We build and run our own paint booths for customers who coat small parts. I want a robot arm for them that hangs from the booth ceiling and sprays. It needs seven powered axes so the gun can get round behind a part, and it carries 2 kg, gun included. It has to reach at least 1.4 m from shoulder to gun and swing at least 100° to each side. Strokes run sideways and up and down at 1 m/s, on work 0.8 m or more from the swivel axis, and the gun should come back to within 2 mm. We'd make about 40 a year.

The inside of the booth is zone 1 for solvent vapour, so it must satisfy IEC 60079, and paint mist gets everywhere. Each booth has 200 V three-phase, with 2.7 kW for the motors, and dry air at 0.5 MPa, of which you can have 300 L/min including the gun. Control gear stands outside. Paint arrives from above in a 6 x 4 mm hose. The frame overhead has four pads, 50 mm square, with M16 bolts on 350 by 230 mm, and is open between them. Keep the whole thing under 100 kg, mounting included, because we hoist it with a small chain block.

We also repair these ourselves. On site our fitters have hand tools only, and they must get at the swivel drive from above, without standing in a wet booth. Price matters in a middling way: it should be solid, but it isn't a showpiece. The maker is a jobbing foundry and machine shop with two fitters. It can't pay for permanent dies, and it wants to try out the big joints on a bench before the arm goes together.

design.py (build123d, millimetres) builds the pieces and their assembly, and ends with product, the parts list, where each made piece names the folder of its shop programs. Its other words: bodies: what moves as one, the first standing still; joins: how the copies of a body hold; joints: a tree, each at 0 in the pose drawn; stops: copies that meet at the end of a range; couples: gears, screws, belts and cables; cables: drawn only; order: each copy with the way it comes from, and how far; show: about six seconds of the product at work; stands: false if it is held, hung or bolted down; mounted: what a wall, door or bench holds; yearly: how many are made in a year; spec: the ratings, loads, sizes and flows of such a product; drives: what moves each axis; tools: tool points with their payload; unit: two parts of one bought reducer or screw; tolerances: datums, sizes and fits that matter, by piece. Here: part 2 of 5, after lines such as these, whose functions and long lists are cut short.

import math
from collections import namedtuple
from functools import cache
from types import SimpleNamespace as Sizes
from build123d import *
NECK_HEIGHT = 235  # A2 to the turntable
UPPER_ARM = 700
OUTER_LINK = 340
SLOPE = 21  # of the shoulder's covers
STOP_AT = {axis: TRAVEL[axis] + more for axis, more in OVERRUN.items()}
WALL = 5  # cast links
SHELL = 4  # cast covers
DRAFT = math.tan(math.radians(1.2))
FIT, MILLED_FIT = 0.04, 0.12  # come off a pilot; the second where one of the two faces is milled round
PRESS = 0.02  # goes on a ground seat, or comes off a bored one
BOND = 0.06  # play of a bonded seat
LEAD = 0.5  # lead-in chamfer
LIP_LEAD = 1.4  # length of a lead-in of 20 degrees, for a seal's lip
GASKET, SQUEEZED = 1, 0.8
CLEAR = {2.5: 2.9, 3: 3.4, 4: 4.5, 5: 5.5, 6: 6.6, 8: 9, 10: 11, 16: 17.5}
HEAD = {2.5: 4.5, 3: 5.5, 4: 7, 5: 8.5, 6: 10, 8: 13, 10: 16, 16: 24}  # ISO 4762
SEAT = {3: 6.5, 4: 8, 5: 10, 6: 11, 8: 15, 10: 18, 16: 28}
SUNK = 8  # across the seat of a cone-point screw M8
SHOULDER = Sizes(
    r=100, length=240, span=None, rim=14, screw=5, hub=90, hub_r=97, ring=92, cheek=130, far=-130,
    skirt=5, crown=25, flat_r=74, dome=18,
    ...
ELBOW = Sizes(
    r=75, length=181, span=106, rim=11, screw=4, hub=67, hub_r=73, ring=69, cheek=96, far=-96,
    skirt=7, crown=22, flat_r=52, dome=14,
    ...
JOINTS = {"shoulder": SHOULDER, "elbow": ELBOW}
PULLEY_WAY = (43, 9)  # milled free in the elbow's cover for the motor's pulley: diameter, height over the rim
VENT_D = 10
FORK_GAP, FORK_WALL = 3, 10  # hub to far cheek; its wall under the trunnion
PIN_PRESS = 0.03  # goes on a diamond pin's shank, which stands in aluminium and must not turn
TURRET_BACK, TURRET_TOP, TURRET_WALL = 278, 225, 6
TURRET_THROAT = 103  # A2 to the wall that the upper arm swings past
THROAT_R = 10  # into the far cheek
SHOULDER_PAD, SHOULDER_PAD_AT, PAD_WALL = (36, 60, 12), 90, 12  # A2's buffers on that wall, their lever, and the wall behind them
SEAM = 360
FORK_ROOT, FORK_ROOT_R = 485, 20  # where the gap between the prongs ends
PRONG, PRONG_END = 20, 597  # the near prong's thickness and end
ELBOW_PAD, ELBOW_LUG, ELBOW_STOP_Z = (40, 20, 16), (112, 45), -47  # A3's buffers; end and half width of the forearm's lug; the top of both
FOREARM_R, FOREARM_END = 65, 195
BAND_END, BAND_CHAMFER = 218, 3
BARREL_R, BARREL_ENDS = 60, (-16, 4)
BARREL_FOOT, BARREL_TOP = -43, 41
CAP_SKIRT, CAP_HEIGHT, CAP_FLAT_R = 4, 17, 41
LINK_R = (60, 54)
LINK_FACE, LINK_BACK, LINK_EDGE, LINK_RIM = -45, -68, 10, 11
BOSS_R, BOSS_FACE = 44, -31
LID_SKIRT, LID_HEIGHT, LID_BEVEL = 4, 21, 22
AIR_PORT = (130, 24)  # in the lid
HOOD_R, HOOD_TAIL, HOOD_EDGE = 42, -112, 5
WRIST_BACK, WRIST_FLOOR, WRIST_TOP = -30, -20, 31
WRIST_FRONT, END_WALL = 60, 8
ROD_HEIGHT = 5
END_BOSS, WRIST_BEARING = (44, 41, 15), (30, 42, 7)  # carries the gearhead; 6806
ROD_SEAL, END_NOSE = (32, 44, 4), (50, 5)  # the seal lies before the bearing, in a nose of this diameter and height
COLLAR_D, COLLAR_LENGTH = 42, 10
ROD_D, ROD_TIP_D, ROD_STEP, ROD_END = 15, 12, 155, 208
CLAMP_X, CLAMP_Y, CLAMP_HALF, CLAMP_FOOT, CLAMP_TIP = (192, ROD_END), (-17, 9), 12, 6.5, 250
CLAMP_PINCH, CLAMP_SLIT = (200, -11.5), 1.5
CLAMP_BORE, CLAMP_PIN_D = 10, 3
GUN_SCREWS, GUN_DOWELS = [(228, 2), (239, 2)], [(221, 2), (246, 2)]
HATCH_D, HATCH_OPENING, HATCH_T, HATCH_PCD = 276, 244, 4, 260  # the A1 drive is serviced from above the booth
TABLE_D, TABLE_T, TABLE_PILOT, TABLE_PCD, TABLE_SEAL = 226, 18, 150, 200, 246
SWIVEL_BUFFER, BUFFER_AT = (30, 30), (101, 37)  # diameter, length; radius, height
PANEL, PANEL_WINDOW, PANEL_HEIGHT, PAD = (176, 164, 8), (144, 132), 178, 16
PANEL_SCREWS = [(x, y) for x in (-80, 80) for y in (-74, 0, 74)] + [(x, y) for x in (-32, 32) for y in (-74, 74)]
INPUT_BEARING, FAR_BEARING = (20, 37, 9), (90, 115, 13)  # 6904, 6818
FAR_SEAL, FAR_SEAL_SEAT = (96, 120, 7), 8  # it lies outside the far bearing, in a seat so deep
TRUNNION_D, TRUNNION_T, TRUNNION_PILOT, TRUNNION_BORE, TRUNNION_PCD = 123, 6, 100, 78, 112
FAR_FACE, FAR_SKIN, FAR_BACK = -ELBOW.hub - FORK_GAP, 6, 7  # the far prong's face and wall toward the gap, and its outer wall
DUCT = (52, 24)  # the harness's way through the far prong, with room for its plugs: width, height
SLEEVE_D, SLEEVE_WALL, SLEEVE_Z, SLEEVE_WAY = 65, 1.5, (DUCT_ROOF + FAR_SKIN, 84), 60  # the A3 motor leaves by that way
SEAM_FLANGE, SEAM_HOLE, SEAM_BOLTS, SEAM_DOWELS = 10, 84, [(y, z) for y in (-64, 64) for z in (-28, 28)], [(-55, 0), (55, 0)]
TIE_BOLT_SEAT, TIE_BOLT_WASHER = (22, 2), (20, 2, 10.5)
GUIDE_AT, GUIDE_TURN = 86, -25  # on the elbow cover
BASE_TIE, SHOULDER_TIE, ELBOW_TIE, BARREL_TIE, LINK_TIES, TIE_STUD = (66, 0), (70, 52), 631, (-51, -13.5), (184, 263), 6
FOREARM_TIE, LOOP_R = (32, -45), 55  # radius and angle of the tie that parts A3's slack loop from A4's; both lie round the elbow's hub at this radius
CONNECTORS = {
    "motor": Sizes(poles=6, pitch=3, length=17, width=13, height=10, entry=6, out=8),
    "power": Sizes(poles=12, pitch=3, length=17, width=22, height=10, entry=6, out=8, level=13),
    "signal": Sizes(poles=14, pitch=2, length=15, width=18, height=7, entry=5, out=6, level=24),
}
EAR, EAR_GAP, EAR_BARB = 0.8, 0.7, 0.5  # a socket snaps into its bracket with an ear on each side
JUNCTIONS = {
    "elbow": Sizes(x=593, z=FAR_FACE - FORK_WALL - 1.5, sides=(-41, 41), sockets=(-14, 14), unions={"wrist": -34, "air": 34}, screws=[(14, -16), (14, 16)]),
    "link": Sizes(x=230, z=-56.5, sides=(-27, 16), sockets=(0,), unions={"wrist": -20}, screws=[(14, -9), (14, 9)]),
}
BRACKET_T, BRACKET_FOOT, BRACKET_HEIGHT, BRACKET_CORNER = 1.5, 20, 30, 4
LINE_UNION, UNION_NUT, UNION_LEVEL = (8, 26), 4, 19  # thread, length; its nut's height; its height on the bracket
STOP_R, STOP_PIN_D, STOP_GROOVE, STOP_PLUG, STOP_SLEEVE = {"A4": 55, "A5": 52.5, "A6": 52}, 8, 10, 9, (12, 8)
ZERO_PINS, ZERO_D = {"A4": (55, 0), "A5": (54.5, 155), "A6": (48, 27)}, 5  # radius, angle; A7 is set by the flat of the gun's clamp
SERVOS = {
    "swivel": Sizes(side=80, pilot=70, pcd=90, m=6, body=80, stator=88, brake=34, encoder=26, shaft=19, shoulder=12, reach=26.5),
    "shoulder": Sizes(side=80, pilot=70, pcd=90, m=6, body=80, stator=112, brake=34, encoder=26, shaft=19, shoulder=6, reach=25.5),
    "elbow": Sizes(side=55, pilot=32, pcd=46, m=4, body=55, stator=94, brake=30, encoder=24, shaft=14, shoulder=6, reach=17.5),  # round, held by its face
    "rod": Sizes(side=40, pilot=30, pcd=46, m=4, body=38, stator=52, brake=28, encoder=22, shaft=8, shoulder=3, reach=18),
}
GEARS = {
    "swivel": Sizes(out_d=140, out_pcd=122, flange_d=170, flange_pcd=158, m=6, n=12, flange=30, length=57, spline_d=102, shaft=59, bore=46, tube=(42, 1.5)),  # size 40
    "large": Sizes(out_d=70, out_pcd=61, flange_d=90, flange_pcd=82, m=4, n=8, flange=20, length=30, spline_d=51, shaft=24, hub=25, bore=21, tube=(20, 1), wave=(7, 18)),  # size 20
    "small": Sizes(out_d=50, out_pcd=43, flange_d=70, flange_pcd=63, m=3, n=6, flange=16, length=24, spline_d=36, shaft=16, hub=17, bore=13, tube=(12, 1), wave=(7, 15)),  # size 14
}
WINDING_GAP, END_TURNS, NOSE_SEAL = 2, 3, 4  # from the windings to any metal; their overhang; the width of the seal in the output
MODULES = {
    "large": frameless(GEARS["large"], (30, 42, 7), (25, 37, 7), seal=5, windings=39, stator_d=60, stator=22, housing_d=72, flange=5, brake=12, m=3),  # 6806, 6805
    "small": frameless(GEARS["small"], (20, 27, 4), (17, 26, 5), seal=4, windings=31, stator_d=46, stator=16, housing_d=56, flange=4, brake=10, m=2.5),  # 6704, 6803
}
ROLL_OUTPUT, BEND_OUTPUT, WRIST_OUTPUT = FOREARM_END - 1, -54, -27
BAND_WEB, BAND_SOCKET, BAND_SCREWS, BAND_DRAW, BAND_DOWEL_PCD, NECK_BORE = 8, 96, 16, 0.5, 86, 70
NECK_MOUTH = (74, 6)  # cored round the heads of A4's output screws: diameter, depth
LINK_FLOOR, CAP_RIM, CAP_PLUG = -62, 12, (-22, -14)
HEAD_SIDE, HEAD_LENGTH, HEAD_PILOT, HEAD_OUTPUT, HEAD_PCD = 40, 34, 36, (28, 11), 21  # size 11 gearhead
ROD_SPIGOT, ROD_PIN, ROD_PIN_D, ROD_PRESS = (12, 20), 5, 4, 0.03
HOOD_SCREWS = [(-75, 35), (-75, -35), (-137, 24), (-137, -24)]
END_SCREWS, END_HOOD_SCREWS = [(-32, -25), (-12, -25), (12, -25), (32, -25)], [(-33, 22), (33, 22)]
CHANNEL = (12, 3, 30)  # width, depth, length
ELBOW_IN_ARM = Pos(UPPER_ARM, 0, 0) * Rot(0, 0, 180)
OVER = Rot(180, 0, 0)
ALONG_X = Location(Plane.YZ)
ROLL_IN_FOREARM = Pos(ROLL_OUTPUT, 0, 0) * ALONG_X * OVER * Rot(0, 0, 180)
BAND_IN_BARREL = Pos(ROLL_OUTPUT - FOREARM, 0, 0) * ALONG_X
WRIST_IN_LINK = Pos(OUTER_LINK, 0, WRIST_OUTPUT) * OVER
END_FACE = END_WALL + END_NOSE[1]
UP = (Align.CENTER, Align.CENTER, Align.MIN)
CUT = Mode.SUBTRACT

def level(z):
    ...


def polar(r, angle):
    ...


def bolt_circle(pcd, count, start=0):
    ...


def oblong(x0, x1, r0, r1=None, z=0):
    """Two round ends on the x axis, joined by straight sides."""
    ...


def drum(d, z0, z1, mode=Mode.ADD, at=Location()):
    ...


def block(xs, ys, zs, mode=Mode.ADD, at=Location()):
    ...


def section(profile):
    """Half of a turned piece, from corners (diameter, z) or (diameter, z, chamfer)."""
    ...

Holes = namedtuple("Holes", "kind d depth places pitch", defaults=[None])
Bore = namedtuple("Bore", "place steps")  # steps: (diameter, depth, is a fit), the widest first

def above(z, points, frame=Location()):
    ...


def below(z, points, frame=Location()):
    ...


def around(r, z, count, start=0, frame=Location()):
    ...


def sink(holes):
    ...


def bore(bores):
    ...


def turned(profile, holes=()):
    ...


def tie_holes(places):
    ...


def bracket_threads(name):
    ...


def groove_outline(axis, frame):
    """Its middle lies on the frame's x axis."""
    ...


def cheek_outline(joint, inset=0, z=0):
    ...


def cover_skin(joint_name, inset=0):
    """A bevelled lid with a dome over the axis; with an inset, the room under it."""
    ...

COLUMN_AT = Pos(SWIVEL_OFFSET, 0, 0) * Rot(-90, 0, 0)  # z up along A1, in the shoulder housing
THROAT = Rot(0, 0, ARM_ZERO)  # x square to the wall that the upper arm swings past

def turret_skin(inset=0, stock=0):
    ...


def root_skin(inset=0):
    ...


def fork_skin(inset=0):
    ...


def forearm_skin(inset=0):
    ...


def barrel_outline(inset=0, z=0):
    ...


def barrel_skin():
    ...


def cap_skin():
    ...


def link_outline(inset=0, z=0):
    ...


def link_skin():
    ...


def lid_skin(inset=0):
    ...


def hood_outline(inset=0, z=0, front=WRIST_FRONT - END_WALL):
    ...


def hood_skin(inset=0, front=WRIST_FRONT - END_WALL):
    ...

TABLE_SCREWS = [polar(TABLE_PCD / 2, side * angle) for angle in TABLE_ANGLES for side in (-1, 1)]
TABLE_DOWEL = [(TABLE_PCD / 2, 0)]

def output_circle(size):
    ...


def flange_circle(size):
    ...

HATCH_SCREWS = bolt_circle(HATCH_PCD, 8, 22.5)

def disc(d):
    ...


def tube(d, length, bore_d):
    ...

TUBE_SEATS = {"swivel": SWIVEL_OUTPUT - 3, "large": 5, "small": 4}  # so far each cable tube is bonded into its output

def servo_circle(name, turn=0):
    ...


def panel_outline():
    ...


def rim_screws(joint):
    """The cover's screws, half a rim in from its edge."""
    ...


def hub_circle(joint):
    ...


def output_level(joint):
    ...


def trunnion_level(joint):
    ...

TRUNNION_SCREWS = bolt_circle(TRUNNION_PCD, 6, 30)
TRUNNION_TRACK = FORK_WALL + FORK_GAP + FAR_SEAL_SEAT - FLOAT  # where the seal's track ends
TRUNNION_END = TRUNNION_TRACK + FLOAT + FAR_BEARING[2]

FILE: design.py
TRUNNION_PROFILE = [
    (TRUNNION_BORE, -TRUNNION_T, 3), (TRUNNION_D, -TRUNNION_T, LEAD), (TRUNNION_D, 0, LEAD), (TRUNNION_PILOT - FIT, 0), (TRUNNION_PILOT - FIT, FORK_WALL, LEAD), (FAR_SEAL[0], FORK_WALL),
    (FAR_SEAL[0], TRUNNION_TRACK - LIP_LEAD), (FAR_SEAL[0] - 2 * LEAD, TRUNNION_TRACK), (FAR_BEARING[0] - FIT, TRUNNION_TRACK), (FAR_BEARING[0] - FIT, TRUNNION_END, 1), (TRUNNION_BORE, TRUNNION_END, 2)]
TRUNNION_HOLES = [
    Holes("drill", CLEAR[5], TRUNNION_T, above(0, TRUNNION_SCREWS)),
    Holes("thread", 5, TRUNNION_T, below(-TRUNNION_T, bolt_circle(TRUNNION_PCD, 2))),  # two of its screws jack it out
]


def make_trunnion():
    return turned(TRUNNION_PROFILE, TRUNNION_HOLES)


COVER_SEAT = 4  # under the screws' heads


def rim_holes(m, points, height):
    return [Holes("drill", CLEAR[m], COVER_SEAT, above(COVER_SEAT, points)), Holes("seat", SEAT[m], height - COVER_SEAT, above(height, points))]


def cover_port(joint):
    """Where the hose post or guide stands: x, height, thread."""
    return (GUIDE_AT, joint.crown - 0.5, 6) if joint.span else (0, joint.crown + joint.dome - 1, 10)


def cover_holes(joint):
    x, z, m = cover_port(joint)
    return rim_holes(joint.screw, rim_screws(joint), joint.crown) + [Holes("seat", m + 8, 2, above(z + 2, [(x, 0)])), Holes("thread", m, 10, above(z, [(x, 0)]))]


def cover_bores(joint):
    return [Bore(Pos(joint.motor_at, 0) * OVER, [(*PULLEY_WAY, False)])] if joint.span else []


@cache
def cover_casting(name):
    x, z, m = cover_port(JOINTS[name])
    with BuildPart() as cover:
        add(cover_skin(name))
        add(cover_skin(name, SHELL), mode=CUT)
        with Locations((x, 0, z - 10)):
            Cone(m / 2 + 4, m / 2 + 5, 9, align=UP)
    return cover.part


def make_cover(name):
    with BuildPart() as cover:
        add(cover_casting(name))
        bore(cover_bores(JOINTS[name]))
        sink(cover_holes(JOINTS[name]))
    return cover.part


def gasket_outline(name):
    outer, inner, m, points = {
        "shoulder": lambda: (cheek_outline(SHOULDER, 0.3), cheek_outline(SHOULDER, SHOULDER.rim), 5, rim_screws(SHOULDER)),
        "elbow": lambda: (cheek_outline(ELBOW, 0.3), cheek_outline(ELBOW, ELBOW.rim), 4, rim_screws(ELBOW)),
        "cap": lambda: (barrel_outline(0.3), barrel_outline(CAP_RIM), 4, CAP_SCREWS),
        "lid": lambda: (link_outline(0.3), link_outline(LINK_RIM), 4, LID_SCREWS),
        "panel": lambda: (panel_outline(), Face.make_rect(*PANEL_WINDOW), 5, PANEL_SCREWS),
        "hatch": lambda: (disc(HATCH_D), disc(HATCH_OPENING), 5, HATCH_SCREWS),
    }[name]()
    with BuildSketch() as sketch:
        add(outer)
        add(inner, mode=CUT)
        with Locations(points):
            Circle(CLEAR[m] / 2, mode=CUT)
    return sketch.sketch


def pad_outline(size):
    with BuildSketch() as sketch:
        RectangleRounded(*size[:2], 3)
    return sketch.sketch


def make_pad(size):
    with BuildPart() as pad:
        extrude(pad_outline(size), size[2])
    return pad.part


def make_gasket(name):
    with BuildPart() as gasket:
        extrude(gasket_outline(name), GASKET, dir=(0, 0, 1))
    return gasket.part


# ================================================================ shoulder housing
COVER_IN_TURRET = Rot(0, 0, SLOPE)
TURRET_NEAR, TURRET_FAR, TURRET_LID = 14, 10, 16  # walls that take threads


def zero_hole(joint, frame):
    return frame * Pos(*polar(joint.zero[0], joint.middle + joint.zero[1]), trunnion_level(joint) - 1.5) * OVER


def far_holes(joint, frame):
    return [
        Holes("tap", joint.screw, 3.5 * joint.screw - 4, below(joint.far, rim_screws(joint), frame)),
        Holes("thread", 5, FORK_WALL, below(trunnion_level(joint), TRUNNION_SCREWS, frame)),
        Holes("ream", joint.zero_d, FORK_WALL + 1.5, [zero_hole(joint, frame)]),
    ]


def far_bore(joint, frame):
    return Bore(frame * Pos(0, 0, trunnion_level(joint) - 1.5) * OVER, [(TRUNNION_D + 2, 1.5, False), (TRUNNION_PILOT, FORK_WALL + 1.5, True)])


def cheek_seats(joint, frame, depth):
    return [Holes("thread", 8, depth, above(joint.cheek, joint.cheek_screws, frame)), Holes("ream", joint.cheek_dowel, depth, above(joint.cheek, joint.cheek_dowels, frame))]


TIE_IN_TURRET = Pos(*SHOULDER_TIE, trunnion_level(SHOULDER) - 1.5) * Rot(0, 0, math.degrees(math.atan2(*SHOULDER_TIE[::-1]))) * OVER
TURRET_HOLES = far_holes(SHOULDER, COVER_IN_TURRET) + cheek_seats(SHOULDER, COVER_IN_TURRET, TURRET_NEAR) + tie_holes([TIE_IN_TURRET]) + [
    Holes("drill", VENT_D, TURRET_NEAR, above(SHOULDER.cheek, [SHOULDER.nozzle, SHOULDER.vent], COVER_IN_TURRET)),
    Holes("thread", 8, TURRET_LID, above(NECK_HEIGHT, TABLE_SCREWS, COLUMN_AT)),
    Holes("ream", 8, TURRET_LID, above(NECK_HEIGHT, TABLE_DOWEL, COLUMN_AT)),
]
TURRET_BORES = [far_bore(SHOULDER, COVER_IN_TURRET), Bore(COLUMN_AT * Pos(0, 0, NECK_HEIGHT), [(TABLE_PILOT, TURRET_LID, True)])]
PADS_IN_TURRET = [THROAT * Pos(TURRET_THROAT, side * SHOULDER_PAD_AT) * ALONG_X * OVER for side in (1, -1)]


def turret_gap():
    """Where the upper arm swings."""
    with BuildPart() as gap:
        block((-200, TURRET_THROAT), (-300, 300), (-SHOULDER.hub - FORK_GAP, 200), at=THROAT)
        fillet(gap.edges().group_by(Axis.Z)[0].sort_by(Axis.X.located(THROAT))[-1], THROAT_R)
    return gap.part


@cache
def turret_room():
    with BuildPart() as room:
        add(turret_skin(TURRET_WALL))
        block((-200, 400), (-200, NECK_HEIGHT - TURRET_LID), (SHOULDER.far + TURRET_FAR, SHOULDER.cheek - TURRET_NEAR), Mode.INTERSECT)
        block((-200, TURRET_THROAT + TURRET_WALL), (-300, 300), (trunnion_level(SHOULDER) - 1.5, 200), CUT, THROAT)
        for side in (-1, 1):
            block((0, TURRET_THROAT + PAD_WALL), (side * (SHOULDER_PAD_AT - 30), side * 300), (trunnion_level(SHOULDER) - 1.5, 200), CUT, THROAT)
        extrude(COVER_IN_TURRET * cheek_outline(SHOULDER, SHOULDER.rim, trunnion_level(SHOULDER) - 1.5), 50, dir=(0, 0, -1))  # window under the far cover
        with BuildSketch(Plane(COVER_IN_TURRET * Pos(SHOULDER.motor_at, 0, SHOULDER.cheek - 30))):
            RectangleRounded(SERVOS["shoulder"].side + 9, SERVOS["shoulder"].side + 9, 10, rotation=SHOULDER.motor_turn)
        extrude(amount=55)  # window for the motor
        drum(TABLE_PILOT - 5, NECK_HEIGHT - 30, NECK_HEIGHT + 30, at=COLUMN_AT)
    return room.part


def make_shoulder_housing():
    with BuildPart() as housing:
        add(turret_skin())
        add(turret_gap(), mode=CUT)
        add(turret_room(), mode=CUT)
        bore(TURRET_BORES)
        sink(TURRET_HOLES)
    return housing.part


# ================================================================ upper arm and forearm
def hub_bores(joint):
    deep = joint.hub - output_level(joint)
    return [
        Bore(Pos(0, 0, joint.hub), [(joint.seal_d, 8, True), (joint.body_d + 3, deep - 3, False), (joint.out_d, deep, True)]),
        Bore(Pos(0, 0, -joint.hub) * OVER, [(FAR_SEAL[1], FAR_SEAL_SEAT, True), (FAR_BEARING[1] + BOND, FAR_SEAL_SEAT + FAR_BEARING[2], True)]),
    ]


def hub_holes(joint):
    floor = output_level(joint) - joint.floor
    return [
        Holes("drill", CLEAR[joint.out_m], joint.floor, above(output_level(joint), hub_circle(joint))),
        Holes("seat", joint.out_seat, 1, below(floor - 1, hub_circle(joint))),
        Holes("pin", joint.zero_d, 11, below(-joint.hub, [polar(*joint.zero)])),
    ]


def hub_room(joint):
    """Takes the gear's pocket and the far bearing's boss out of a link's room, and opens the hub at both ends."""
    out = output_level(joint)
    drum(2 * joint.hub_r, joint.hub - 13, joint.hub, CUT)
    drum(joint.body_d + 14, out - joint.floor - 1, joint.hub, CUT)
    drum(2 * joint.hub_r, -joint.hub, 8 - joint.hub, CUT)
    drum(joint.far_boss, -joint.hub, FAR_SEAL_SEAT + FAR_BEARING[2] + 4 - joint.hub, CUT)
    drum(joint.zero_d + 16, -joint.hub, 17 - joint.hub, CUT, Pos(*polar(*joint.zero)))
    drum(FAR_BEARING[1] - 7, -joint.hub - 30, 0)
    drum(joint.out_pcd - 24, 0, joint.hub)
    drum(joint.body_d - 1, out + 5, joint.hub + 30)


SEAM_IN_ARM = Pos(SEAM, 0, 0) * ALONG_X
ROOT_HOLES = hub_holes(SHOULDER) + [Holes("tap", 10, 19, above(0, SEAM_BOLTS, SEAM_IN_ARM)), Holes("ream", 8, SEAM_FLANGE, above(0, SEAM_DOWELS, SEAM_IN_ARM))]
ROOT_BORES = hub_bores(SHOULDER)


def seam_bosses(z0, z1):
    for y, z in SEAM_BOLTS:
        drum(20, z0, z1, CUT, SEAM_IN_ARM * Pos(y, z))
        block((y, 1.4 * y), (z - 10, z + 10), (z0, z1), CUT, SEAM_IN_ARM)


@cache
def root_room():
    with BuildPart() as room:
        add(root_skin(WALL))
        block((SEAM - SEAM_FLANGE, SEAM + 1), (-100, 100), (-100, 100), CUT)
        seam_bosses(-30, 0)
        block((SHOULDER_PAD_AT + 2, SHOULDER_PAD_AT + 10), (-100, 100), (-100, 100), CUT)  # a bulkhead behind A2's buffers
        drum(SEAM_HOLE + 16, SHOULDER_PAD_AT, SHOULDER_PAD_AT + 12, at=ALONG_X)
        drum(SEAM_HOLE, -20, 40, at=SEAM_IN_ARM)
        hub_room(SHOULDER)
    return room.part


def make_arm_root():
    with BuildPart() as root:
        add(root_skin())
        add(root_room(), mode=CUT)
        bore(ROOT_BORES)
        sink(ROOT_HOLES)
    return root.part


SLEEVE_IN_ARM = ELBOW_IN_ARM * Pos(ELBOW.motor_at, 0, 0)
TIE_IN_ARM = Pos(ELBOW_TIE, 0, trunnion_level(ELBOW) - 1.5) * OVER
FORK_HOLES = far_holes(ELBOW, ELBOW_IN_ARM) + cheek_seats(ELBOW, ELBOW_IN_ARM, PRONG) + tie_holes([TIE_IN_ARM]) + bracket_threads("elbow") + [
    Holes("drill", CLEAR[10], FORK_ROOT - SEAM, below(0, SEAM_BOLTS, SEAM_IN_ARM)),
    Holes("seat", *TIE_BOLT_SEAT, above(FORK_ROOT - SEAM, SEAM_BOLTS, SEAM_IN_ARM)),
    Holes("ream", 8, SEAM_FLANGE, below(0, SEAM_DOWELS, SEAM_IN_ARM)),
]
FORK_BORES = [
    far_bore(ELBOW, ELBOW_IN_ARM),
    Bore(SLEEVE_IN_ARM * Pos(0, 0, ELBOW.cheek), [(SLEEVE_D + 0.1, PRONG, True)]),
]
GALLERY = (64, 68, 5.5, 10)  # joins the cheek's vent to the sleeve: length, width, corner, depth
# A3's buffers stand on a collar round the sleeve's foot, square to the forearm as it arrives.
FOLD = 180 - STOP_AT["A3"]
PADS_IN_ARM = [ELBOW_IN_ARM * Rot(0, 0, side * FOLD) * Pos(ELBOW.motor_at * math.cos(math.radians(FOLD)), -side * (ELBOW_LUG[1] + ELBOW_PAD[2]), (FAR_FACE + ELBOW_STOP_Z) / 2)
               * Rot(-90 * side, 0, 0) for side in (1, -1)]


def duct(wall=0, mode=Mode.ADD):
    """From the fork's room to the sleeve's foot."""
    with BuildSketch(Plane.YZ.offset(SLEEVE_IN_ARM.position.X)) as sketch:
        with Locations((0, ELBOW.far + FAR_BACK)):
            Rectangle(DUCT[0] + 2 * wall, DUCT[1] + wall, align=(Align.CENTER, Align.MIN))
        fillet(sketch.vertices().group_by(Axis.Y)[-1], 4 + wall)
    extrude(sketch.sketch, FORK_ROOT - 10 - SLEEVE_IN_ARM.position.X, mode=mode)


def fork_gap():
    """Where the forearm swings."""
    with BuildPart() as gap:
        block((FORK_ROOT, 900), (-150, 150), (FAR_FACE, ELBOW.cheek - PRONG))
        fillet(gap.edges().filter_by(Axis.Y).group_by(Axis.X)[0], FORK_ROOT_R)
        block((PRONG_END, 900), (-150, 150), (0, 150))
        flank = [tuple((PADS_IN_ARM[0] * Pos(x * (ELBOW_PAD[0] / 2 + 2), 0)).position)[:2] for x in (-1, 1)] + [(SLEEVE_IN_ARM.position.X - 10, -38)]
        with BuildSketch(level(FAR_FACE)):  # the collar
            Polygon(*flank[::-1], *[(x, -y) for x, y in flank], align=None)
            with Locations((SLEEVE_IN_ARM.position.X, 0)):
                Circle(SLEEVE_D / 2 + 7.5)
        extrude(amount=ELBOW_STOP_Z - FAR_FACE, dir=(0, 0, 1), mode=CUT)
        duct(FAR_SKIN, CUT)
    return gap.part


@cache
def fork_room():
    with BuildPart() as room:
        add(fork_skin(WALL))
        block((SEAM + SEAM_FLANGE, UPPER_ARM - 100), (-100, 100), (ELBOW.far + FAR_BACK, ELBOW.cheek - FAR_BACK), Mode.INTERSECT)
        block((FORK_ROOT - 8, 900), (-100, 100), (FAR_FACE - FAR_SKIN, 150), CUT)
        block((FORK_ROOT - 8, 900), (52, 100), (-150, 0), CUT)
        block((FORK_ROOT - 8, 900), (-100, -52), (-150, 0), CUT)
        duct()
        seam_bosses(0, FORK_ROOT - SEAM)
        drum(SEAM_HOLE, -40, 20, at=SEAM_IN_ARM)
        add(SLEEVE_IN_ARM * turned([(0, ELBOW.far), (SLEEVE_WAY, ELBOW.far), (SLEEVE_WAY, ELBOW_STOP_Z - 5), (SLEEVE_D + 3, ELBOW_STOP_Z), (0, ELBOW_STOP_Z)]))
        drum(SLEEVE_D - 5, ELBOW.cheek - PRONG, ELBOW.cheek + 10, at=SLEEVE_IN_ARM)
        extrude(ELBOW_IN_ARM * cheek_outline(ELBOW, ELBOW.rim, trunnion_level(ELBOW) - 1.5), 40, dir=(0, 0, -1))  # window under the far cover
    return room.part


def make_arm_fork():
    with BuildPart() as fork:
        add(fork_skin())
        block((0, 900), (-150, 150), (ELBOW.far, ELBOW.cheek), Mode.INTERSECT)
        add(fork_gap(), mode=CUT)
        add(fork_room(), mode=CUT)
        with BuildSketch(Plane(SLEEVE_IN_ARM * Pos(0, 0, ELBOW.cheek))):
            RectangleRounded(*GALLERY[:3])
        extrude(amount=-GALLERY[3], mode=CUT)
        drum(SLEEVE_D + 0.1, SLEEVE_Z[0], ELBOW_STOP_Z, CUT, SLEEVE_IN_ARM)  # the sleeve's far seat
        bore(FORK_BORES)
        sink(FORK_HOLES)
    return fork.part


def make_motor_sleeve():
    return tube(SLEEVE_D, SLEEVE_Z[1] - SLEEVE_Z[0], SLEEVE_D - 2 * SLEEVE_WALL)


def module_bore(size, frame, mouth, floor):
    """The seat of a frameless module; frame is the module's, mouth and floor lie along its z."""
    return Bore(frame * Pos(0, 0, mouth) * OVER, [(GEARS[size].flange_d, MODULES[size].ledge - mouth, True), (MODULES[size].housing_d + 1, floor - mouth, False)])


def module_holes(size, frame, floor):
    return [Holes("thread", GEARS[size].m, floor - MODULES[size].ledge, below(MODULES[size].ledge, flange_circle(size), frame))]


ROLL_BOSS = MODULES["large"].ledge + 12  # how deep the seat's boss runs behind the output
FOREARM_FACE = Pos(FOREARM_END, 0, 0) * ALONG_X
GROOVE_IN_FOREARM = FOREARM_FACE * Rot(0, 0, 180)
TIE_IN_FOREARM = Pos(*polar(*FOREARM_TIE), output_level(ELBOW) - ELBOW.floor - 1) * Rot(0, 0, FOREARM_TIE[1] - 90) * OVER
FOREARM_HOLES = hub_holes(ELBOW) + module_holes("large", ROLL_IN_FOREARM, ROLL_BOSS) + tie_holes([TIE_IN_FOREARM]) + [Holes("pin", ZERO_D, 8, above(0, [polar(*ZERO_PINS["A4"])], FOREARM_FACE))]
FOREARM_BORES = hub_bores(ELBOW) + [module_bore("large", ROLL_IN_FOREARM, ROLL_OUTPUT - FOREARM_END, ROLL_BOSS)]


@cache
def forearm_room():
    with BuildPart() as room:
        add(forearm_skin(WALL))
        block((ROLL_OUTPUT - ROLL_BOSS, 300), (-100, 100), (-100, 100), CUT)
        drum(MODULES["large"].housing_d - 3, 0, ROLL_BOSS + 5, at=ROLL_IN_FOREARM)
        drum(GEARS["large"].flange_d - 4, -35, MODULES["large"].ledge - 2, at=ROLL_IN_FOREARM)
        hub_room(ELBOW)
    return room.part


def make_forearm():
    with BuildPart() as forearm:
        add(forearm_skin())
        add(forearm_room(), mode=CUT)
        bore(FOREARM_BORES)
        extrude(groove_outline("A4", GROOVE_IN_FOREARM), -STOP_GROOVE, mode=CUT)
        sink(FOREARM_HOLES)
    return forearm.part


# ================================================================ frameless modules of A4, A5 and A6
def brake_circle(size):
    return bolt_circle(MODULES[size].pcd, 4, 45)


def module_earth(size):
    return [(MODULES[size].pcd / 2, 0)]


def encoder_circle(size):
    return bolt_circle(2 * MODULES[size].way, 2, -25)


def encoder_socket(size):
    return 0, 3 - MODULES[size].way


def motor_socket(size):
    """It lies on the end cap beside the tube's bush, with its mouth toward -x."""
    return 0, GEARS[size].tube[0] / 2 + 4 + CONNECTORS["motor"].width / 2


def lead_ways(size):
    """The phases pass on one side, and the thermistor's pair on the other."""
    return bolt_circle(2 * MODULES[size].way, 2)


def stack_holes(size, z0, z1):
    """For the brake's screws and the earth screw, which pass cap, brake and shield."""
    return Holes("drill", CLEAR[MODULES[size].m], z1 - z0, above(z1, brake_circle(size) + module_earth(size)))


def motor_housing_profile(size):
    gear, module = GEARS[size], MODULES[size]
    outer, nose, seat, floor = module.front_bearing[1], module.sealed - module.seal - 0.5, module.stator[0] + END_TURNS, module.stator[0] - WINDING_GAP
    return [
        (outer, nose, LEAD), (outer + 6, nose, LEAD), (outer + 6, gear.length), (gear.flange_d - FIT, gear.length, LEAD), (gear.flange_d - FIT, module.ledge, LEAD),
        (module.housing_d, module.ledge), (module.housing_d, module.end, LEAD), (module.stator_d + 0.04, module.end, LEAD), (module.stator_d + 0.04, seat), (module.stator_d - 2, seat),
        (module.stator_d - 2, floor), (outer, floor, LEAD), (outer, module.front), (outer - 3, module.front), (outer - 3, module.sealed), (outer, module.sealed)]


def motor_housing_holes(size):
    gear, module = GEARS[size], MODULES[size]
    return [Holes("drill", CLEAR[gear.m], module.ledge - gear.length, below(gear.length, flange_circle(size))),
            Holes("tap", module.m, 3 * module.m, above(module.end, brake_circle(size) + module_earth(size)))]


def make_motor_housing(size):
    return turned(motor_housing_profile(size), motor_housing_holes(size))


def brake_pilots(size):
    """On the shield, and in the end cap."""
    return MODULES[size].bearing[1] + 4, MODULES[size].crown - 3


def shield_profile(size):
    module = MODULES[size]
    outer, pilot = module.bearing[1] + FIT, brake_pilots(size)[0] - FIT
    return [
        (outer, module.foot, LEAD), (module.stator_d, module.foot, LEAD), (module.stator_d, module.end), (module.housing_d, module.end), (module.housing_d, module.shield, LEAD),
        (pilot, module.shield), (pilot, module.shield + 1, 0.3), (outer - 3, module.shield + 1), (outer - 3, module.shield), (outer, module.shield)]


def shield_holes(size):
    module = MODULES[size]
    return [stack_holes(size, module.end, module.shield), Holes("drill", BUSH[0] + BOND, module.shield - module.foot, above(module.shield, lead_ways(size)))]


def make_shield(size):
    return turned(shield_profile(size), shield_holes(size))


CAP_LID = 2.5


def end_cap_profile(size):
    """Piloted on the brake, it centres the encoder's board and carries the cable tube's bush."""
    module, pilot, seat = MODULES[size], brake_pilots(size)[1], GEARS[size].tube[0] + 3
    return [
        (pilot, module.brake - 1, 0.3), (module.housing_d, module.brake - 1), (module.housing_d, module.brim, LEAD), (module.crown, module.brim), (module.crown, module.cap, 1),
        (seat, module.cap), (seat, module.cap - CAP_LID), (pilot, module.cap - CAP_LID)]


def end_cap_holes(size):
    module = MODULES[size]
    return [stack_holes(size, module.brake - 1, module.brim), Holes("drill", 5.5, CAP_LID, above(module.cap, encoder_circle(size))),
            Holes("drill", BUSH[0] + BOND, CAP_LID, above(module.cap, lead_ways(size)[:1])), Holes("drill", 11, CAP_LID, above(module.cap, [encoder_socket(size)]))]


def make_end_cap(size):
    return turned(end_cap_profile(size), end_cap_holes(size))


BUSH, BUSH_PROUD = (5 - BOND, 4), 1  # lines a hole for leads: diameter, bore; how far it stands over the metal


def rotor_shaft_seats(size):
    """Ground, and each larger than the one before, so that no press fit passes over a track: nose seal, wave generator, shaft seal, front bearing (k5); last the rear bearing."""
    gear, module = GEARS[size], MODULES[size]
    return gear.shaft, gear.hub + PRESS, shaft_seal(size)[0], module.front_bearing[0] + 0.01, module.bearing[0] + 0.01


def rotor_shaft_profile(size):
    gear, module = GEARS[size], MODULES[size]
    nose, seat, track, front, rear = rotor_shaft_seats(size)
    flange, collar, end = 1.1 * module.front_bearing[0], module.bearing[0] + 3 - FIT, module.ring + 4
    abutment, magnets = module.stator[0] - WINDING_GAP, module.stator[0] + 2 - LEAD
    return [
        (gear.bore, 0.5), (nose - 2 * LEAD, 0.5), (nose, 0.5 + LIP_LEAD), (nose, gear.wave[0] - 1), (seat, gear.wave[0]), (seat, gear.wave[1]),
        (track - 2 * LEAD, gear.wave[1]), (track, gear.wave[1] + LIP_LEAD), (track, module.sealed), (front, module.front), (front, abutment), (flange, abutment), (flange, magnets), (collar, magnets, LEAD),
        (collar, module.sprung, LEAD), (rear, module.sprung), (rear, module.shield + 2), (gear.shaft - FIT, module.shield + 2), (gear.shaft - FIT, end, LEAD), (gear.bore, end)]


def make_rotor_shaft(size):
    return turned(rotor_shaft_profile(size))


# ================================================================ band, third joint, outer link
BAND_FACE = BAND_END - ROLL_OUTPUT
TUBE_WAY = GEARS["large"].tube[0] - 2 * GEARS["large"].tube[1]
BAND_PROFILE = [
    (GEARS["large"].tube[0] + 0.1, 0, LEAD), (GEARS["large"].out_d, 0), (GEARS["large"].out_d, -3, LEAD), (80, -3, LEAD), (80, 2), (2 * FOREARM_R, 2, 1), (2 * FOREARM_R, BAND_FACE, BAND_CHAMFER),
    (BAND_SOCKET, BAND_FACE, LEAD), (BAND_SOCKET, BAND_WEB), (TUBE_WAY, BAND_WEB, 1.5), (TUBE_WAY, TUBE_SEATS["large"]), (GEARS["large"].tube[0] + 0.1, TUBE_SEATS["large"])]

# Eight cone points bear on the near flanks of their seats, and so draw the neck onto the web with 12 kN; two dowels take the torque.
# Both must bear, so their holes are reamed together, from the band's back into the neck, and the two pieces stay a marked pair.
BAND_DOWELS = bolt_circle(BAND_DOWEL_PCD, 2, 90)
ROLL_PIN = below(2, [(-STOP_R["A4"], 0)])[0]


def band_screws(r, z=BAND_SCREWS, frame=Location()):
    return around(r, z, 8, 22.5, frame)


BAND_HOLES = [
    Holes("drill", CLEAR[4], BAND_WEB, above(BAND_WEB, output_circle("large"))),
    Holes("thread", 8, FOREARM_R - BAND_SOCKET / 2 + 0.5, band_screws(FOREARM_R)),
    Holes("ream", 5, BAND_WEB - 2, above(BAND_WEB, BAND_DOWELS)),
    Holes("ream", ZERO_D, BAND_FACE - 2, above(BAND_FACE, [polar(*ZERO_PINS["A4"])])),
    Holes("pin", STOP_PIN_D, 14, [ROLL_PIN]),
]


def make_band():
    return turned(BAND_PROFILE, BAND_HOLES)


BEND_IN_BARREL = Pos(0, 0, BEND_OUTPUT)
CAP_SCREWS = [(BARREL_ENDS[0] - BARREL_R + 6, 0), (BARREL_ENDS[1] + BARREL_R - 6, 0), (sum(BARREL_ENDS) / 2, BARREL_R - 6), (sum(BARREL_ENDS) / 2, 6 - BARREL_R)]
SPIGOT_END, SPIGOT_CONE = BAND_FACE + 0.5, 0.15


def spigot_profile(stock=0):
    """The neck's end in the band; a flat cone leads back to the neck."""
    d = BAND_SOCKET - MILLED_FIT + 2 * stock
    return [(0, BAND_WEB), (d, BAND_WEB) + (LEAD,) * (not stock), (d, SPIGOT_END - 2 * stock * SPIGOT_CONE), (BAND_SOCKET - 20, SPIGOT_END + 20 * SPIGOT_CONE), (0, SPIGOT_END + 20 * SPIGOT_CONE)]


GROOVE_IN_BARREL = Pos(0, 0, BARREL_FOOT) * OVER
TIE_IN_BARREL = Pos(*BARREL_TIE, BEND_OUTPUT + ROLL_BOSS)
SPIGOT_R = (BAND_SOCKET - MILLED_FIT) / 2
BARREL_HOLES = module_holes("large", BEND_IN_BARREL, ROLL_BOSS) + [
    Holes("tap", 4, 9, above(BARREL_TOP, CAP_SCREWS)),
    Holes("pin", ZERO_D, 8, below(BARREL_FOOT, [polar(*ZERO_PINS["A5"])])),
    Holes("pin", 5, 7, below(BAND_WEB, BAND_DOWELS, BAND_IN_BARREL)),
    *tie_holes([TIE_IN_BARREL]),
    Holes("sunk", 2.5, SUNK / 2, band_screws(SPIGOT_R, BAND_SCREWS + BAND_DRAW, BAND_IN_BARREL)),
]
BARREL_BORES = [module_bore("large", BEND_IN_BARREL, BARREL_FOOT - BEND_OUTPUT, ROLL_BOSS)]


@cache
def barrel_room():
    floor = BEND_OUTPUT + ROLL_BOSS
    with BuildPart() as room:
        extrude(barrel_outline(WALL, floor), BARREL_TOP - 14 - floor, dir=(0, 0, 1))
        extrude(barrel_outline(CAP_RIM, floor), BARREL_TOP + 25 - floor, dir=(0, 0, 1))
        drum(NECK_BORE, 0, 63, at=BAND_IN_BARREL)
        drum(NECK_MOUTH[0], -20, BAND_WEB + NECK_MOUTH[1], at=BAND_IN_BARREL)
        block((BARREL_ENDS[0] - BARREL_R, -62), (-20, 20), (BARREL_TOP - 14, BARREL_TOP), CUT)
        drum(MODULES["large"].housing_d - 3, BARREL_FOOT, 0)
        drum(GEARS["large"].flange_d - 4, BARREL_FOOT - 25, BEND_OUTPUT + MODULES["large"].ledge - 2)
    return room.part


def make_third_joint_housing():
    with BuildPart() as housing:
        add(barrel_skin())
        drum(2 * FOREARM_R, 0, SPIGOT_END, CUT, BAND_IN_BARREL)
        add(BAND_IN_BARREL * turned(spigot_profile()))
        add(barrel_room(), mode=CUT)
        bore(BARREL_BORES)
        extrude(groove_outline("A5", GROOVE_IN_BARREL), -STOP_GROOVE, mode=CUT)
        sink(BARREL_HOLES)
    return housing.part


CAP_HOLES = rim_holes(4, CAP_SCREWS, CAP_HEIGHT) + [Holes("thread", 4, SHELL, above(CAP_HEIGHT, [CAP_PLUG]))]  # the last: a port for the leak test


@cache
def cap_casting():
    with BuildPart() as cap:
        add(cap_skin())
        loft([barrel_outline(CAP_RIM), barrel_outline(CAP_RIM + 0.3, 7), barrel_outline(BARREL_R - CAP_FLAT_R + 2, CAP_HEIGHT - SHELL)], ruled=True, mode=CUT)
    return cap.part


def make_third_cap():
    with BuildPart() as cap:
        add(cap_casting())
        sink(CAP_HOLES)
    return cap.part


LID_SCREWS = [(5.5 - LINK_R[0], 0), (OUTER_LINK + LINK_R[1] - 5.5, 0)] + [
    (OUTER_LINK * k / 4, side * (LINK_R[0] + (LINK_R[1] - LINK_R[0]) * k / 4 - 5.5)) for k in range(5) for side in (-1, 1)]
TIES_IN_LINK = below(LINK_FLOOR - 1, [(x, 0) for x in LINK_TIES])
BEND_PIN = Pos(STOP_R["A5"], 0, LINK_FACE)
LINK_HOLES = module_holes("small", WRIST_IN_LINK, WRIST_OUTPUT - LINK_BACK) + tie_holes(TIES_IN_LINK) + bracket_threads("link") + [
    Holes("pin", STOP_PIN_D, 13, [BEND_PIN]),
    Holes("ream", ZERO_D, LINK_FACE - LINK_BACK, below(LINK_BACK, [polar(*ZERO_PINS["A5"])])),  # both zero holes lie under the lid's gasket
    Holes("ream", ZERO_D, BOSS_FACE - LINK_BACK, below(LINK_BACK, [polar(*ZERO_PINS["A6"])], Pos(OUTER_LINK, 0))),
    Holes("drill", CLEAR[4], BEND_OUTPUT - LINK_FLOOR, above(BEND_OUTPUT, output_circle("large"))),
    Holes("seat", SEAT[4], 1, below(LINK_FLOOR - 1, output_circle("large"))),
    Holes("tap", 4, 9, below(LINK_BACK, LID_SCREWS)),
]
LINK_BORES = [
    module_bore("small", WRIST_IN_LINK, WRIST_OUTPUT - BOSS_FACE, WRIST_OUTPUT - LINK_BACK),
    Bore(Pos(0, 0, LINK_FACE), [(GEARS["large"].out_d, LINK_FACE - BEND_OUTPUT, True), (GEARS["large"].tube[0] + 0.1, LINK_FACE - BEND_OUTPUT + TUBE_SEATS["large"], True), (TUBE_WAY, LINK_FACE - LINK_FLOOR + 1, False)]),
]


@cache
def link_casting():
    with BuildPart() as room:
        loft([link_outline(LINK_RIM, LINK_BACK), link_outline(LINK_RIM + 0.8, LINK_FACE - WALL)], ruled=True)
        fillet(room.edges().group_by(Axis.Z)[-1], 3)
        with Locations((0, 0, LINK_FLOOR - 1)):
            Cone(39, 40, LINK_FACE - LINK_FLOOR, align=UP, mode=CUT)
        loft([oblong(30, STOP_R["A5"], 8, z=LINK_FLOOR - 1), oblong(30, STOP_R["A5"], 9, z=LINK_FACE - 1)], mode=CUT)
        with Locations([place.position for place in TIES_IN_LINK]):
            Cone(4.5, 5.5, LINK_FACE - LINK_FLOOR, align=UP, mode=CUT)
        with Locations([place.position for place in bracket_threads("link")[0].places]):
            Cone(6, 7, LINK_FACE - JUNCTIONS["link"].z - 1, align=UP, mode=CUT)
        with Locations((OUTER_LINK, 0, LINK_BACK)):
            Cone(45, 46, LINK_FACE - LINK_BACK, align=UP, mode=CUT)
    with BuildPart() as link:
        add(link_skin())
        add(room.part, mode=CUT)
    return link.part


def make_outer_link():
    with BuildPart() as link:
        add(link_casting())
        bore(LINK_BORES)
        sink(LINK_HOLES)
    return link.part


LID_PORT = Pos(*AIR_PORT, LID_HEIGHT - 1 - PANEL[2])  # the inner face of the air union's boss
LID_HOLES = rim_holes(4, LID_SCREWS, LID_HEIGHT) + [Holes("seat", 16, 1, above(LID_HEIGHT, [AIR_PORT])), Holes("thread", 10, PANEL[2], above(LID_HEIGHT - 1, [AIR_PORT]), 1)]


@cache
def lid_casting():
    with BuildPart() as lid:
        add(lid_skin())
        add(lid_skin(SHELL), mode=CUT)
        with Locations(LID_PORT):
            Cone(9, 10, PANEL[2], align=UP)
    return lid.part


def make_link_lid():
    with BuildPart() as lid:
        add(lid_casting())
        sink(LID_HOLES)
    return lid.part


# ================================================================ wrist and tool
WRIST_SEAT = WRIST_FLOOR - 3.5
END_IN_WRIST = Pos(WRIST_FRONT - END_WALL, 0, 0) * ALONG_X
WRIST_PIN = Pos(-STOP_R["A6"], 0, WRIST_BACK) * OVER
WRIST_PLATE_HOLES = [
    Holes("ream", STOP_PIN_D, WRIST_FLOOR - WRIST_BACK, [WRIST_PIN]),
    Holes("pin", ZERO_D, 6, below(WRIST_BACK, [polar(*ZERO_PINS["A6"])])),
    Holes("drill", CLEAR[3], WRIST_FLOOR - WRIST_OUTPUT, below(WRIST_OUTPUT, output_circle("small"))),
    Holes("seat", SEAT[3], WRIST_FLOOR - WRIST_SEAT, above(WRIST_FLOOR, output_circle("small"))),
    Holes("drill", CLEAR[4], WRIST_FLOOR - WRIST_BACK, below(WRIST_BACK, HOOD_SCREWS)),
    Holes("seat", SEAT[4], 4.5, below(WRIST_BACK, HOOD_SCREWS)),
    Holes("tap", 4, 10, above(0, END_SCREWS, END_IN_WRIST)),
]
WRIST_PLATE_BORES = [Bore(Pos(0, 0, WRIST_BACK) * OVER, [
    (GEARS["small"].out_d, WRIST_OUTPUT - WRIST_BACK, True), (GEARS["small"].tube[0] + 0.1, WRIST_OUTPUT - WRIST_BACK + TUBE_SEATS["small"], True)])]


def channel_outline():
    """The cable's way under the A7 motor."""
    return oblong(-CHANNEL[2], 0, CHANNEL[0] / 2 + 1, z=WRIST_FLOOR)


def make_wrist_plate():
    with BuildPart() as plate:
        extrude(hood_outline(z=WRIST_BACK), WRIST_FLOOR - WRIST_BACK, dir=(0, 0, 1))
        extrude(channel_outline(), CHANNEL[1] + 0.5, dir=(0, 0, -1), mode=CUT)
        bore(WRIST_PLATE_BORES)
        sink(WRIST_PLATE_HOLES)
    return plate.part


HEAD_SCREWS = [(x, y + ROD_HEIGHT) for x, y in servo_circle("rod")]
END_HOLES = [
    Holes("drill", CLEAR[4], END_WALL, above(END_WALL, END_SCREWS + END_HOOD_SCREWS)),
    Holes("seat", SEAT[4], 4, above(END_WALL, END_SCREWS + END_HOOD_SCREWS)),
    Holes("tap", 4, 12.5, below(-END_BOSS[2], HEAD_SCREWS)),
]
END_BORES = [Bore(Pos(0, ROD_HEIGHT, END_FACE), [
    (ROD_SEAL[1], END_NOSE[1], True), (WRIST_BEARING[1] - PRESS, END_NOSE[1] + WRIST_BEARING[2], True), (HEAD_PILOT, END_FACE + END_BOSS[2], True)])]


def end_wall_outline():
    top = HOOD_R - (WRIST_TOP - WRIST_FLOOR) * DRAFT
    with BuildSketch() as sketch:
        Polygon((-HOOD_R, WRIST_BACK), (HOOD_R, WRIST_BACK), (HOOD_R, WRIST_FLOOR), (top, WRIST_TOP), (-top, WRIST_TOP), (-HOOD_R, WRIST_FLOOR), align=None)
        fillet(sketch.vertices().group_by(Axis.Y)[-1], HOOD_EDGE)
    return sketch.sketch


def end_boss_outline():
    with BuildSketch() as sketch:
        with Locations((0, ROD_HEIGHT)):
            RectangleRounded(*END_BOSS[:2], 2)
    return sketch.sketch


def end_nose_outline():
    return Pos(0, ROD_HEIGHT) * disc(END_NOSE[0])


def make_wrist_end():
    with BuildPart() as wall:
        extrude(end_wall_outline(), END_WALL)
        extrude(end_nose_outline(), END_FACE)
        extrude(end_boss_outline(), -END_BOSS[2])
        bore(END_BORES)
        sink(END_HOLES)
    return wall.part


HOOD_HOLES = [Holes("tap", 4, 9, below(WRIST_FLOOR, HOOD_SCREWS)), Holes("tap", 4, 10, above(0, END_HOOD_SCREWS, END_IN_WRIST))]


@cache
def hood_casting(stock=0):
    front, height = WRIST_FRONT - END_WALL, WRIST_TOP - WRIST_FLOOR
    with BuildPart() as room:
        add(hood_skin(SHELL, front + 10))
        for x, y in HOOD_SCREWS:
            rib = Pos(x, y) * Rot(0, 0, math.degrees(math.atan2(y, min(0, x - HOOD_TAIL))))
            loft([rib * oblong(0, 12, 4.5, z=WRIST_FLOOR), rib * oblong(0, 12, 4.5 + height * DRAFT, z=WRIST_TOP)], mode=CUT)
        for y, _ in END_HOOD_SCREWS:
            for z, grow in ((WRIST_FLOOR, 0), (WRIST_TOP, height * DRAFT)):
                with BuildSketch(level(z)):
                    with Locations((front + 5, 1.1 * y)):
                        RectangleRounded(40 + 2 * grow, 16 + 2 * grow, 4)
            loft(mode=CUT)
    with BuildPart() as hood:
        add(hood_skin(0, front + stock))
        add(room.part, mode=CUT)
    return hood.part


def make_wrist_hood():
    with BuildPart() as hood:
        add(hood_casting())
        sink(HOOD_HOLES)
    return hood.part


COLLAR_SCREWS, COLLAR_DOWEL = bolt_circle(HEAD_PCD, 4, 45), [(0, HEAD_PCD / 2)]
COLLAR_FOOT = HEAD_OUTPUT[1] - END_BOSS[2] - END_FACE - 1  # its shank runs in the wrist's bearing, which takes the gun's moment off the gearhead
COLLAR_PROFILE = [
    (ROD_SPIGOT[0], COLLAR_FOOT), (WRIST_BEARING[0] - FIT, COLLAR_FOOT, LEAD), (WRIST_BEARING[0] - FIT, -END_NOSE[1]), (ROD_SEAL[0] - 2 * LEAD, -END_NOSE[1]),
    (ROD_SEAL[0], LIP_LEAD - END_NOSE[1]), (ROD_SEAL[0], 0), (COLLAR_D, 0, LEAD), (COLLAR_D, COLLAR_LENGTH, 1.5), (ROD_SPIGOT[0], COLLAR_LENGTH, LEAD)]
COLLAR_HOLES = [
    Holes("drill", CLEAR[3], COLLAR_LENGTH - COLLAR_FOOT, above(COLLAR_LENGTH, COLLAR_SCREWS)),
    Holes("seat", 6, 4, above(COLLAR_LENGTH, COLLAR_SCREWS)),
    Holes("pin", 3, 5, below(COLLAR_FOOT, COLLAR_DOWEL)),
    Holes("ream", ROD_PIN_D, COLLAR_D, around(COLLAR_D / 2, COLLAR_LENGTH - ROD_PIN, 1)),
]


def make_collar():
    return turned(COLLAR_PROFILE, COLLAR_HOLES)


ROD_START = WRIST_FRONT + END_NOSE[1] + 1 + COLLAR_LENGTH
ROD_SHOULDER, CLAMP_PIN = CLAMP_X[0] - ROD_START, CLAMP_PINCH[0] - ROD_START  # the clamp stops on the one and is clocked by the other
ROD_PROFILE = [
    (0, -ROD_SPIGOT[1]), (ROD_SPIGOT[0] + ROD_PRESS, -ROD_SPIGOT[1], LEAD), (ROD_SPIGOT[0] + ROD_PRESS, 0), (ROD_D, 0), (ROD_D, ROD_STEP - ROD_START, 1),
    (ROD_TIP_D, ROD_STEP - ROD_START), (ROD_TIP_D, ROD_SHOULDER), (CLAMP_BORE - 0.02, ROD_SHOULDER), (CLAMP_BORE - 0.02, ROD_END - ROD_START, LEAD), (0, ROD_END - ROD_START)]
ROD_HOLES = [Holes("ream", ROD_PIN_D, ROD_SPIGOT[0] + 1, around(ROD_SPIGOT[0] / 2 + 0.5, -ROD_PIN, 1)), Holes("ream", CLAMP_PIN_D, CLAMP_BORE, around(CLAMP_BORE / 2, CLAMP_PIN, 1, 90))]


def make_rod():
    return turned(ROD_PROFILE, ROD_HOLES)


CLAMP_HOLES = [
    Holes("drill", CLEAR[4], CLAMP_HALF - CLAMP_FOOT, above(CLAMP_HALF, GUN_SCREWS)),
    Holes("drill", CLEAR[4], CLAMP_HALF, below(-CLAMP_HALF, [CLAMP_PINCH])),
    Holes("thread", 4, CLAMP_HALF, above(CLAMP_HALF, [CLAMP_PINCH])),
    Holes("ream", CLAMP_BORE, CLAMP_X[1] - CLAMP_X[0], below(CLAMP_X[0], [(0, 0)], ALONG_X)),
    Holes("ream", CLAMP_PIN_D, 2 * CLAMP_HALF, below(-CLAMP_HALF, [(CLAMP_PINCH[0], 0)])),
    Holes("ream", 3, CLAMP_HALF - CLAMP_FOOT, above(CLAMP_HALF, GUN_DOWELS)),
]


def clamp_outline():
    (x0, x1), (y0, y1) = CLAMP_X, CLAMP_Y
    with BuildSketch(level(-CLAMP_HALF)) as sketch:
        Polygon((x0, y0), (x1, y0), (x1 + 14, -5), (CLAMP_TIP, -5), (CLAMP_TIP, y1), (x0, y1), align=None)
        fillet(sketch.vertices().filter_by_position(Axis.X, x1 + 1, CLAMP_TIP + 1), 6.5)
    return sketch.sketch


def make_gun_clamp():
    with BuildPart() as clamp:
        extrude(clamp_outline(), 2 * CLAMP_HALF)
        block((CLAMP_X[1], CLAMP_TIP), (-30, 30), (-CLAMP_HALF, CLAMP_FOOT), CUT)
        block(CLAMP_X, (CLAMP_Y[0], 0), (-CLAMP_SLIT / 2, CLAMP_SLIT / 2), CUT)
        sink(CLAMP_HOLES)
    return clamp.part


GUIDE_EYE, GUIDE_BUSH = 20, (9 - BOND, 14, 7)  # the bush: diameter, length, bore
GUIDE_PROFILE = [(0, -9), (6, -9, 0.7), (6, -2), (4.6, -2), (4.6, 0), (13, 0), (13, 3), (9, 6), (9, 11), (14, 13.5), (14, 27, 2), (0, 27)]
GUIDE_HOLES = [Holes("drill", GUIDE_BUSH[0] + BOND, 14, around(7, GUIDE_EYE, 1, 90))]


def make_hose_guide():
    return turned(GUIDE_PROFILE, GUIDE_HOLES)


POST_D, POST_HEIGHT, HOSE_HEIGHT, STAY_HEIGHT, HOSE_TURN, STAY_TURN = 16, 23, 9.5, 18.5, 152, 181
STAY_D, STAY_THREAD, STAY_LEGS, STAY_BENDS, STAY_R = 5, 8, (13, 102, 26), (26, 31), 12
STAY_THREADED = STAY_THREAD + 4.5  # for the post and the lock nut
NIPPLE = (8, 6, 10, 11)  # its thread and the length of that, its nut and the length of that
# The post stands on a rotary union on A2's axis, and follows the upper arm with its hose and stay. The union's stud is solid, so the paint stays outside the cover.
ROTARY_BODY, ROTARY_INLET, ROTARY_FACE, ROTARY_THREAD = (20, 12), 6.5, 14, (6, 5)  # diameter, height; heights of the inlet and of the spindle's collar; its thread and length
POST_PROFILE = [(0, 0), (POST_D, 0, 1.5), (POST_D, POST_HEIGHT, 1.5), (0, POST_HEIGHT)]
POST_PORT = around(POST_D / 2, HOSE_HEIGHT, 1, HOSE_TURN)[0]
POST_HOLES = [
    Holes("tap", ROTARY_THREAD[0], ROTARY_THREAD[1] + 2, below(0, [(0, 0)])),
    Holes("tap", NIPPLE[0], NIPPLE[1] + 1.5, [POST_PORT], 1),
    Holes("tap", STAY_D, STAY_THREAD + 1.5, around(POST_D / 2, STAY_HEIGHT, 1, STAY_TURN)),
]


def make_hose_post():
    return turned(POST_PROFILE, POST_HOLES)


def make_hose_stay():
    """A soft wire that keeps the hose off the shoulder's ring: it bears the hose's 5 N, and is bent to shape by hand."""
    with BuildPart() as stay:
        with BuildLine(Plane.XZ):
            leg = Line((0, 0), (STAY_LEGS[0], 0))
            for length, angle in zip(STAY_LEGS[1:], STAY_BENDS):
                bend = JernArc(leg @ 1, leg % 1, STAY_R, -angle)
                leg = Line(bend @ 1, bend @ 1 + (bend % 1) * length)
        with BuildSketch(Plane.YZ):
            Circle(STAY_D / 2)
        sweep()
    return stay.part


# ================================================================ brackets for the harness's connectors
def foot_holes(name):
    return Holes("drill", CLEAR[4], BRACKET_T, above(BRACKET_T, JUNCTIONS[name].screws))


def web_holes(name):
    """Across the bracket and up from its foot's underside."""
    with BuildSketch() as sketch:
        for kind in ("power", "signal"):
            size = CONNECTORS[kind]
            with Locations([(y, size.level) for y in JUNCTIONS[name].sockets]):
                RectangleRounded(size.width + 2 * (EAR + EAR_GAP) + 0.2, size.height + 0.2, 0.3)
        with Locations([(y, UNION_LEVEL) for y in JUNCTIONS[name].unions.values()]):
            Circle(LINE_UNION[0] / 2 + 0.1)
    return sketch.sketch


def make_bracket(name):
    junction, half = JUNCTIONS[name], BRACKET_T / 2
    with BuildPart() as bracket:
        with BuildSketch(Plane.XZ.offset(-junction.sides[1])) as angle:
            Polygon((-half, 0), (BRACKET_FOOT, 0), (BRACKET_FOOT, BRACKET_T), (half, BRACKET_T), (half, BRACKET_HEIGHT), (-half, BRACKET_HEIGHT), align=None)
            fillet(angle.vertices().sort_by_distance((half, BRACKET_T))[0], BRACKET_T)
            fillet(angle.vertices().sort_by_distance((-half, 0))[0], 2 * BRACKET_T)
        extrude(amount=junction.sides[1] - junction.sides[0])
        fillet(bracket.edges().filter_by(Axis.X).group_by(Axis.Z)[-1] + bracket.edges().filter_by(Axis.Z).group_by(Axis.X)[-1], BRACKET_CORNER)
        extrude(Plane.YZ * web_holes(name), BRACKET_T, both=True, mode=CUT)
        sink([foot_holes(name)])
    return bracket.part


# ================================================================ bought parts
def socket(across, top, depth):
    with BuildSketch(level(top)) as sketch:
        RegularPolygon(across / 2, 6, major_radius=False)
    extrude(sketch.sketch, -depth, mode=CUT)


@cache
def make_cap_screw(m, length):  # ISO 4762
    with BuildPart() as screw:
        revolve(section([(0, -length), (m, -length, m / 10), (m, 0), (HEAD[m], 0), (HEAD[m], m, m / 10), (0, m)]), Axis.Z)
        socket(round(0.8 * m * 2) / 2, m, 0.55 * m)
    return screw.part


@cache
def make_button_screw(m, length):  # ISO 7380
    head, height = 1.75 * m + 0.75 * (m < 6), 0.55 * m
    with BuildPart() as screw:
        revolve(section([(0, -length), (m, -length, m / 10), (m, 0), (head, 0), (head, 0.15 * height), (0.8 * head, 0.6 * height), (0.8 * m, height), (0, height)]), Axis.Z)
        socket(0.6 * m, height, 0.4 * m)
    return screw.part


def make_set_screw(m, length, point=0.6):  # ISO 4026; with a long point, ISO 4027
    with BuildPart() as screw:
        revolve(section([(0, -length), (m, -length, point), (m, 0), (0, 0)]), Axis.Z)
        socket(m / 2, 0, m / 2)
    return screw.part


def make_dowel(d, length):  # ISO 2338; hardened, ISO 8734
    return turned([(0, 0), (d, 0, d / 10), (d, length, d / 10), (0, length)])


def make_diamond_pin(d, length, seat):
    """Round and ground oversize where it is pressed in; beyond that, four flats leave it two lands, which face along y."""
    land, waist = d / 10, 0.35 * d  # half widths; with FIT off the lands, the hole may lie 0.1 off along x
    with BuildPart() as pin:
        drum(d + PIN_PRESS, 0, seat)
        with BuildSketch(level(seat)):
            Polygon((waist, 0), (land, d / 2), (-land, d / 2), (-waist, 0), (-land, -d / 2), (land, -d / 2), align=None)
            Circle((d - FIT) / 2, mode=Mode.INTERSECT)
        extrude(amount=length - seat, dir=(0, 0, 1))
        add(make_dowel(d + PIN_PRESS, length), mode=Mode.INTERSECT)  # a lead-in at both ends
    return pin.part


def make_spring_pin(d, length):  # ISO 8752
    with BuildPart() as pin:
        add(turned([(0.6 * d, 0), (d + PRESS, 0, d / 10), (d + PRESS, length, d / 10), (0.6 * d, length)]))
        block((0, d), (-d / 16, d / 16), (0, length), CUT)
    return pin.part


def make_thin_nut():  # ISO 4035 M5
    with BuildPart() as nut:
        with BuildSketch():
            RegularPolygon(4, 6, major_radius=False)
            Circle(2.5, mode=CUT)
        extrude(amount=2.5)
    return nut.part


def make_wave_washer(bearing):
    """Three waves, 0.3 thick, drawn 0.1 into the bearing and into the shield, though it is 2 high when free."""
    d, outer, _ = bearing
    with BuildPart() as washer:
        with BuildLine():
            rims = [Spline([(*polar(size / 2, angle), 0.35 + 0.45 * math.cos(math.radians(3 * angle))) for angle in range(0, 360, 15)], periodic=True).edge()
                    for size in ((d + outer) / 2, outer - 0.2)]
        add(Solid.extrude(Face.make_surface_from_curves(*rims), (0, 0, 0.3)))
    return washer.part


def make_gear_cap():  # keeps the grease in the gear; its steel cup is left off
    return turned([(0, 0), (26.7, 0, 0.5), (26.7, 6.5, 0.5), (23.5, 6.5), (23.5, 1.5), (0, 1.5)])


def make_zero_plug(joint):
    d = joint.zero_d
    return turned([(d - 2.4, -8), (d + 0.5, -8, LEAD), (d + 0.5, 0), (d + 3, 0), (d + 3, 1.5), (0, 1.5), (0, 0), (d - 2.4, 0)])


def make_swivel_buffer():
    d, length = SWIVEL_BUFFER
    return turned([(0, -10), (8, -10, 0.8), (8, 0), (d, 0), (d, length, 2), (0, length)])
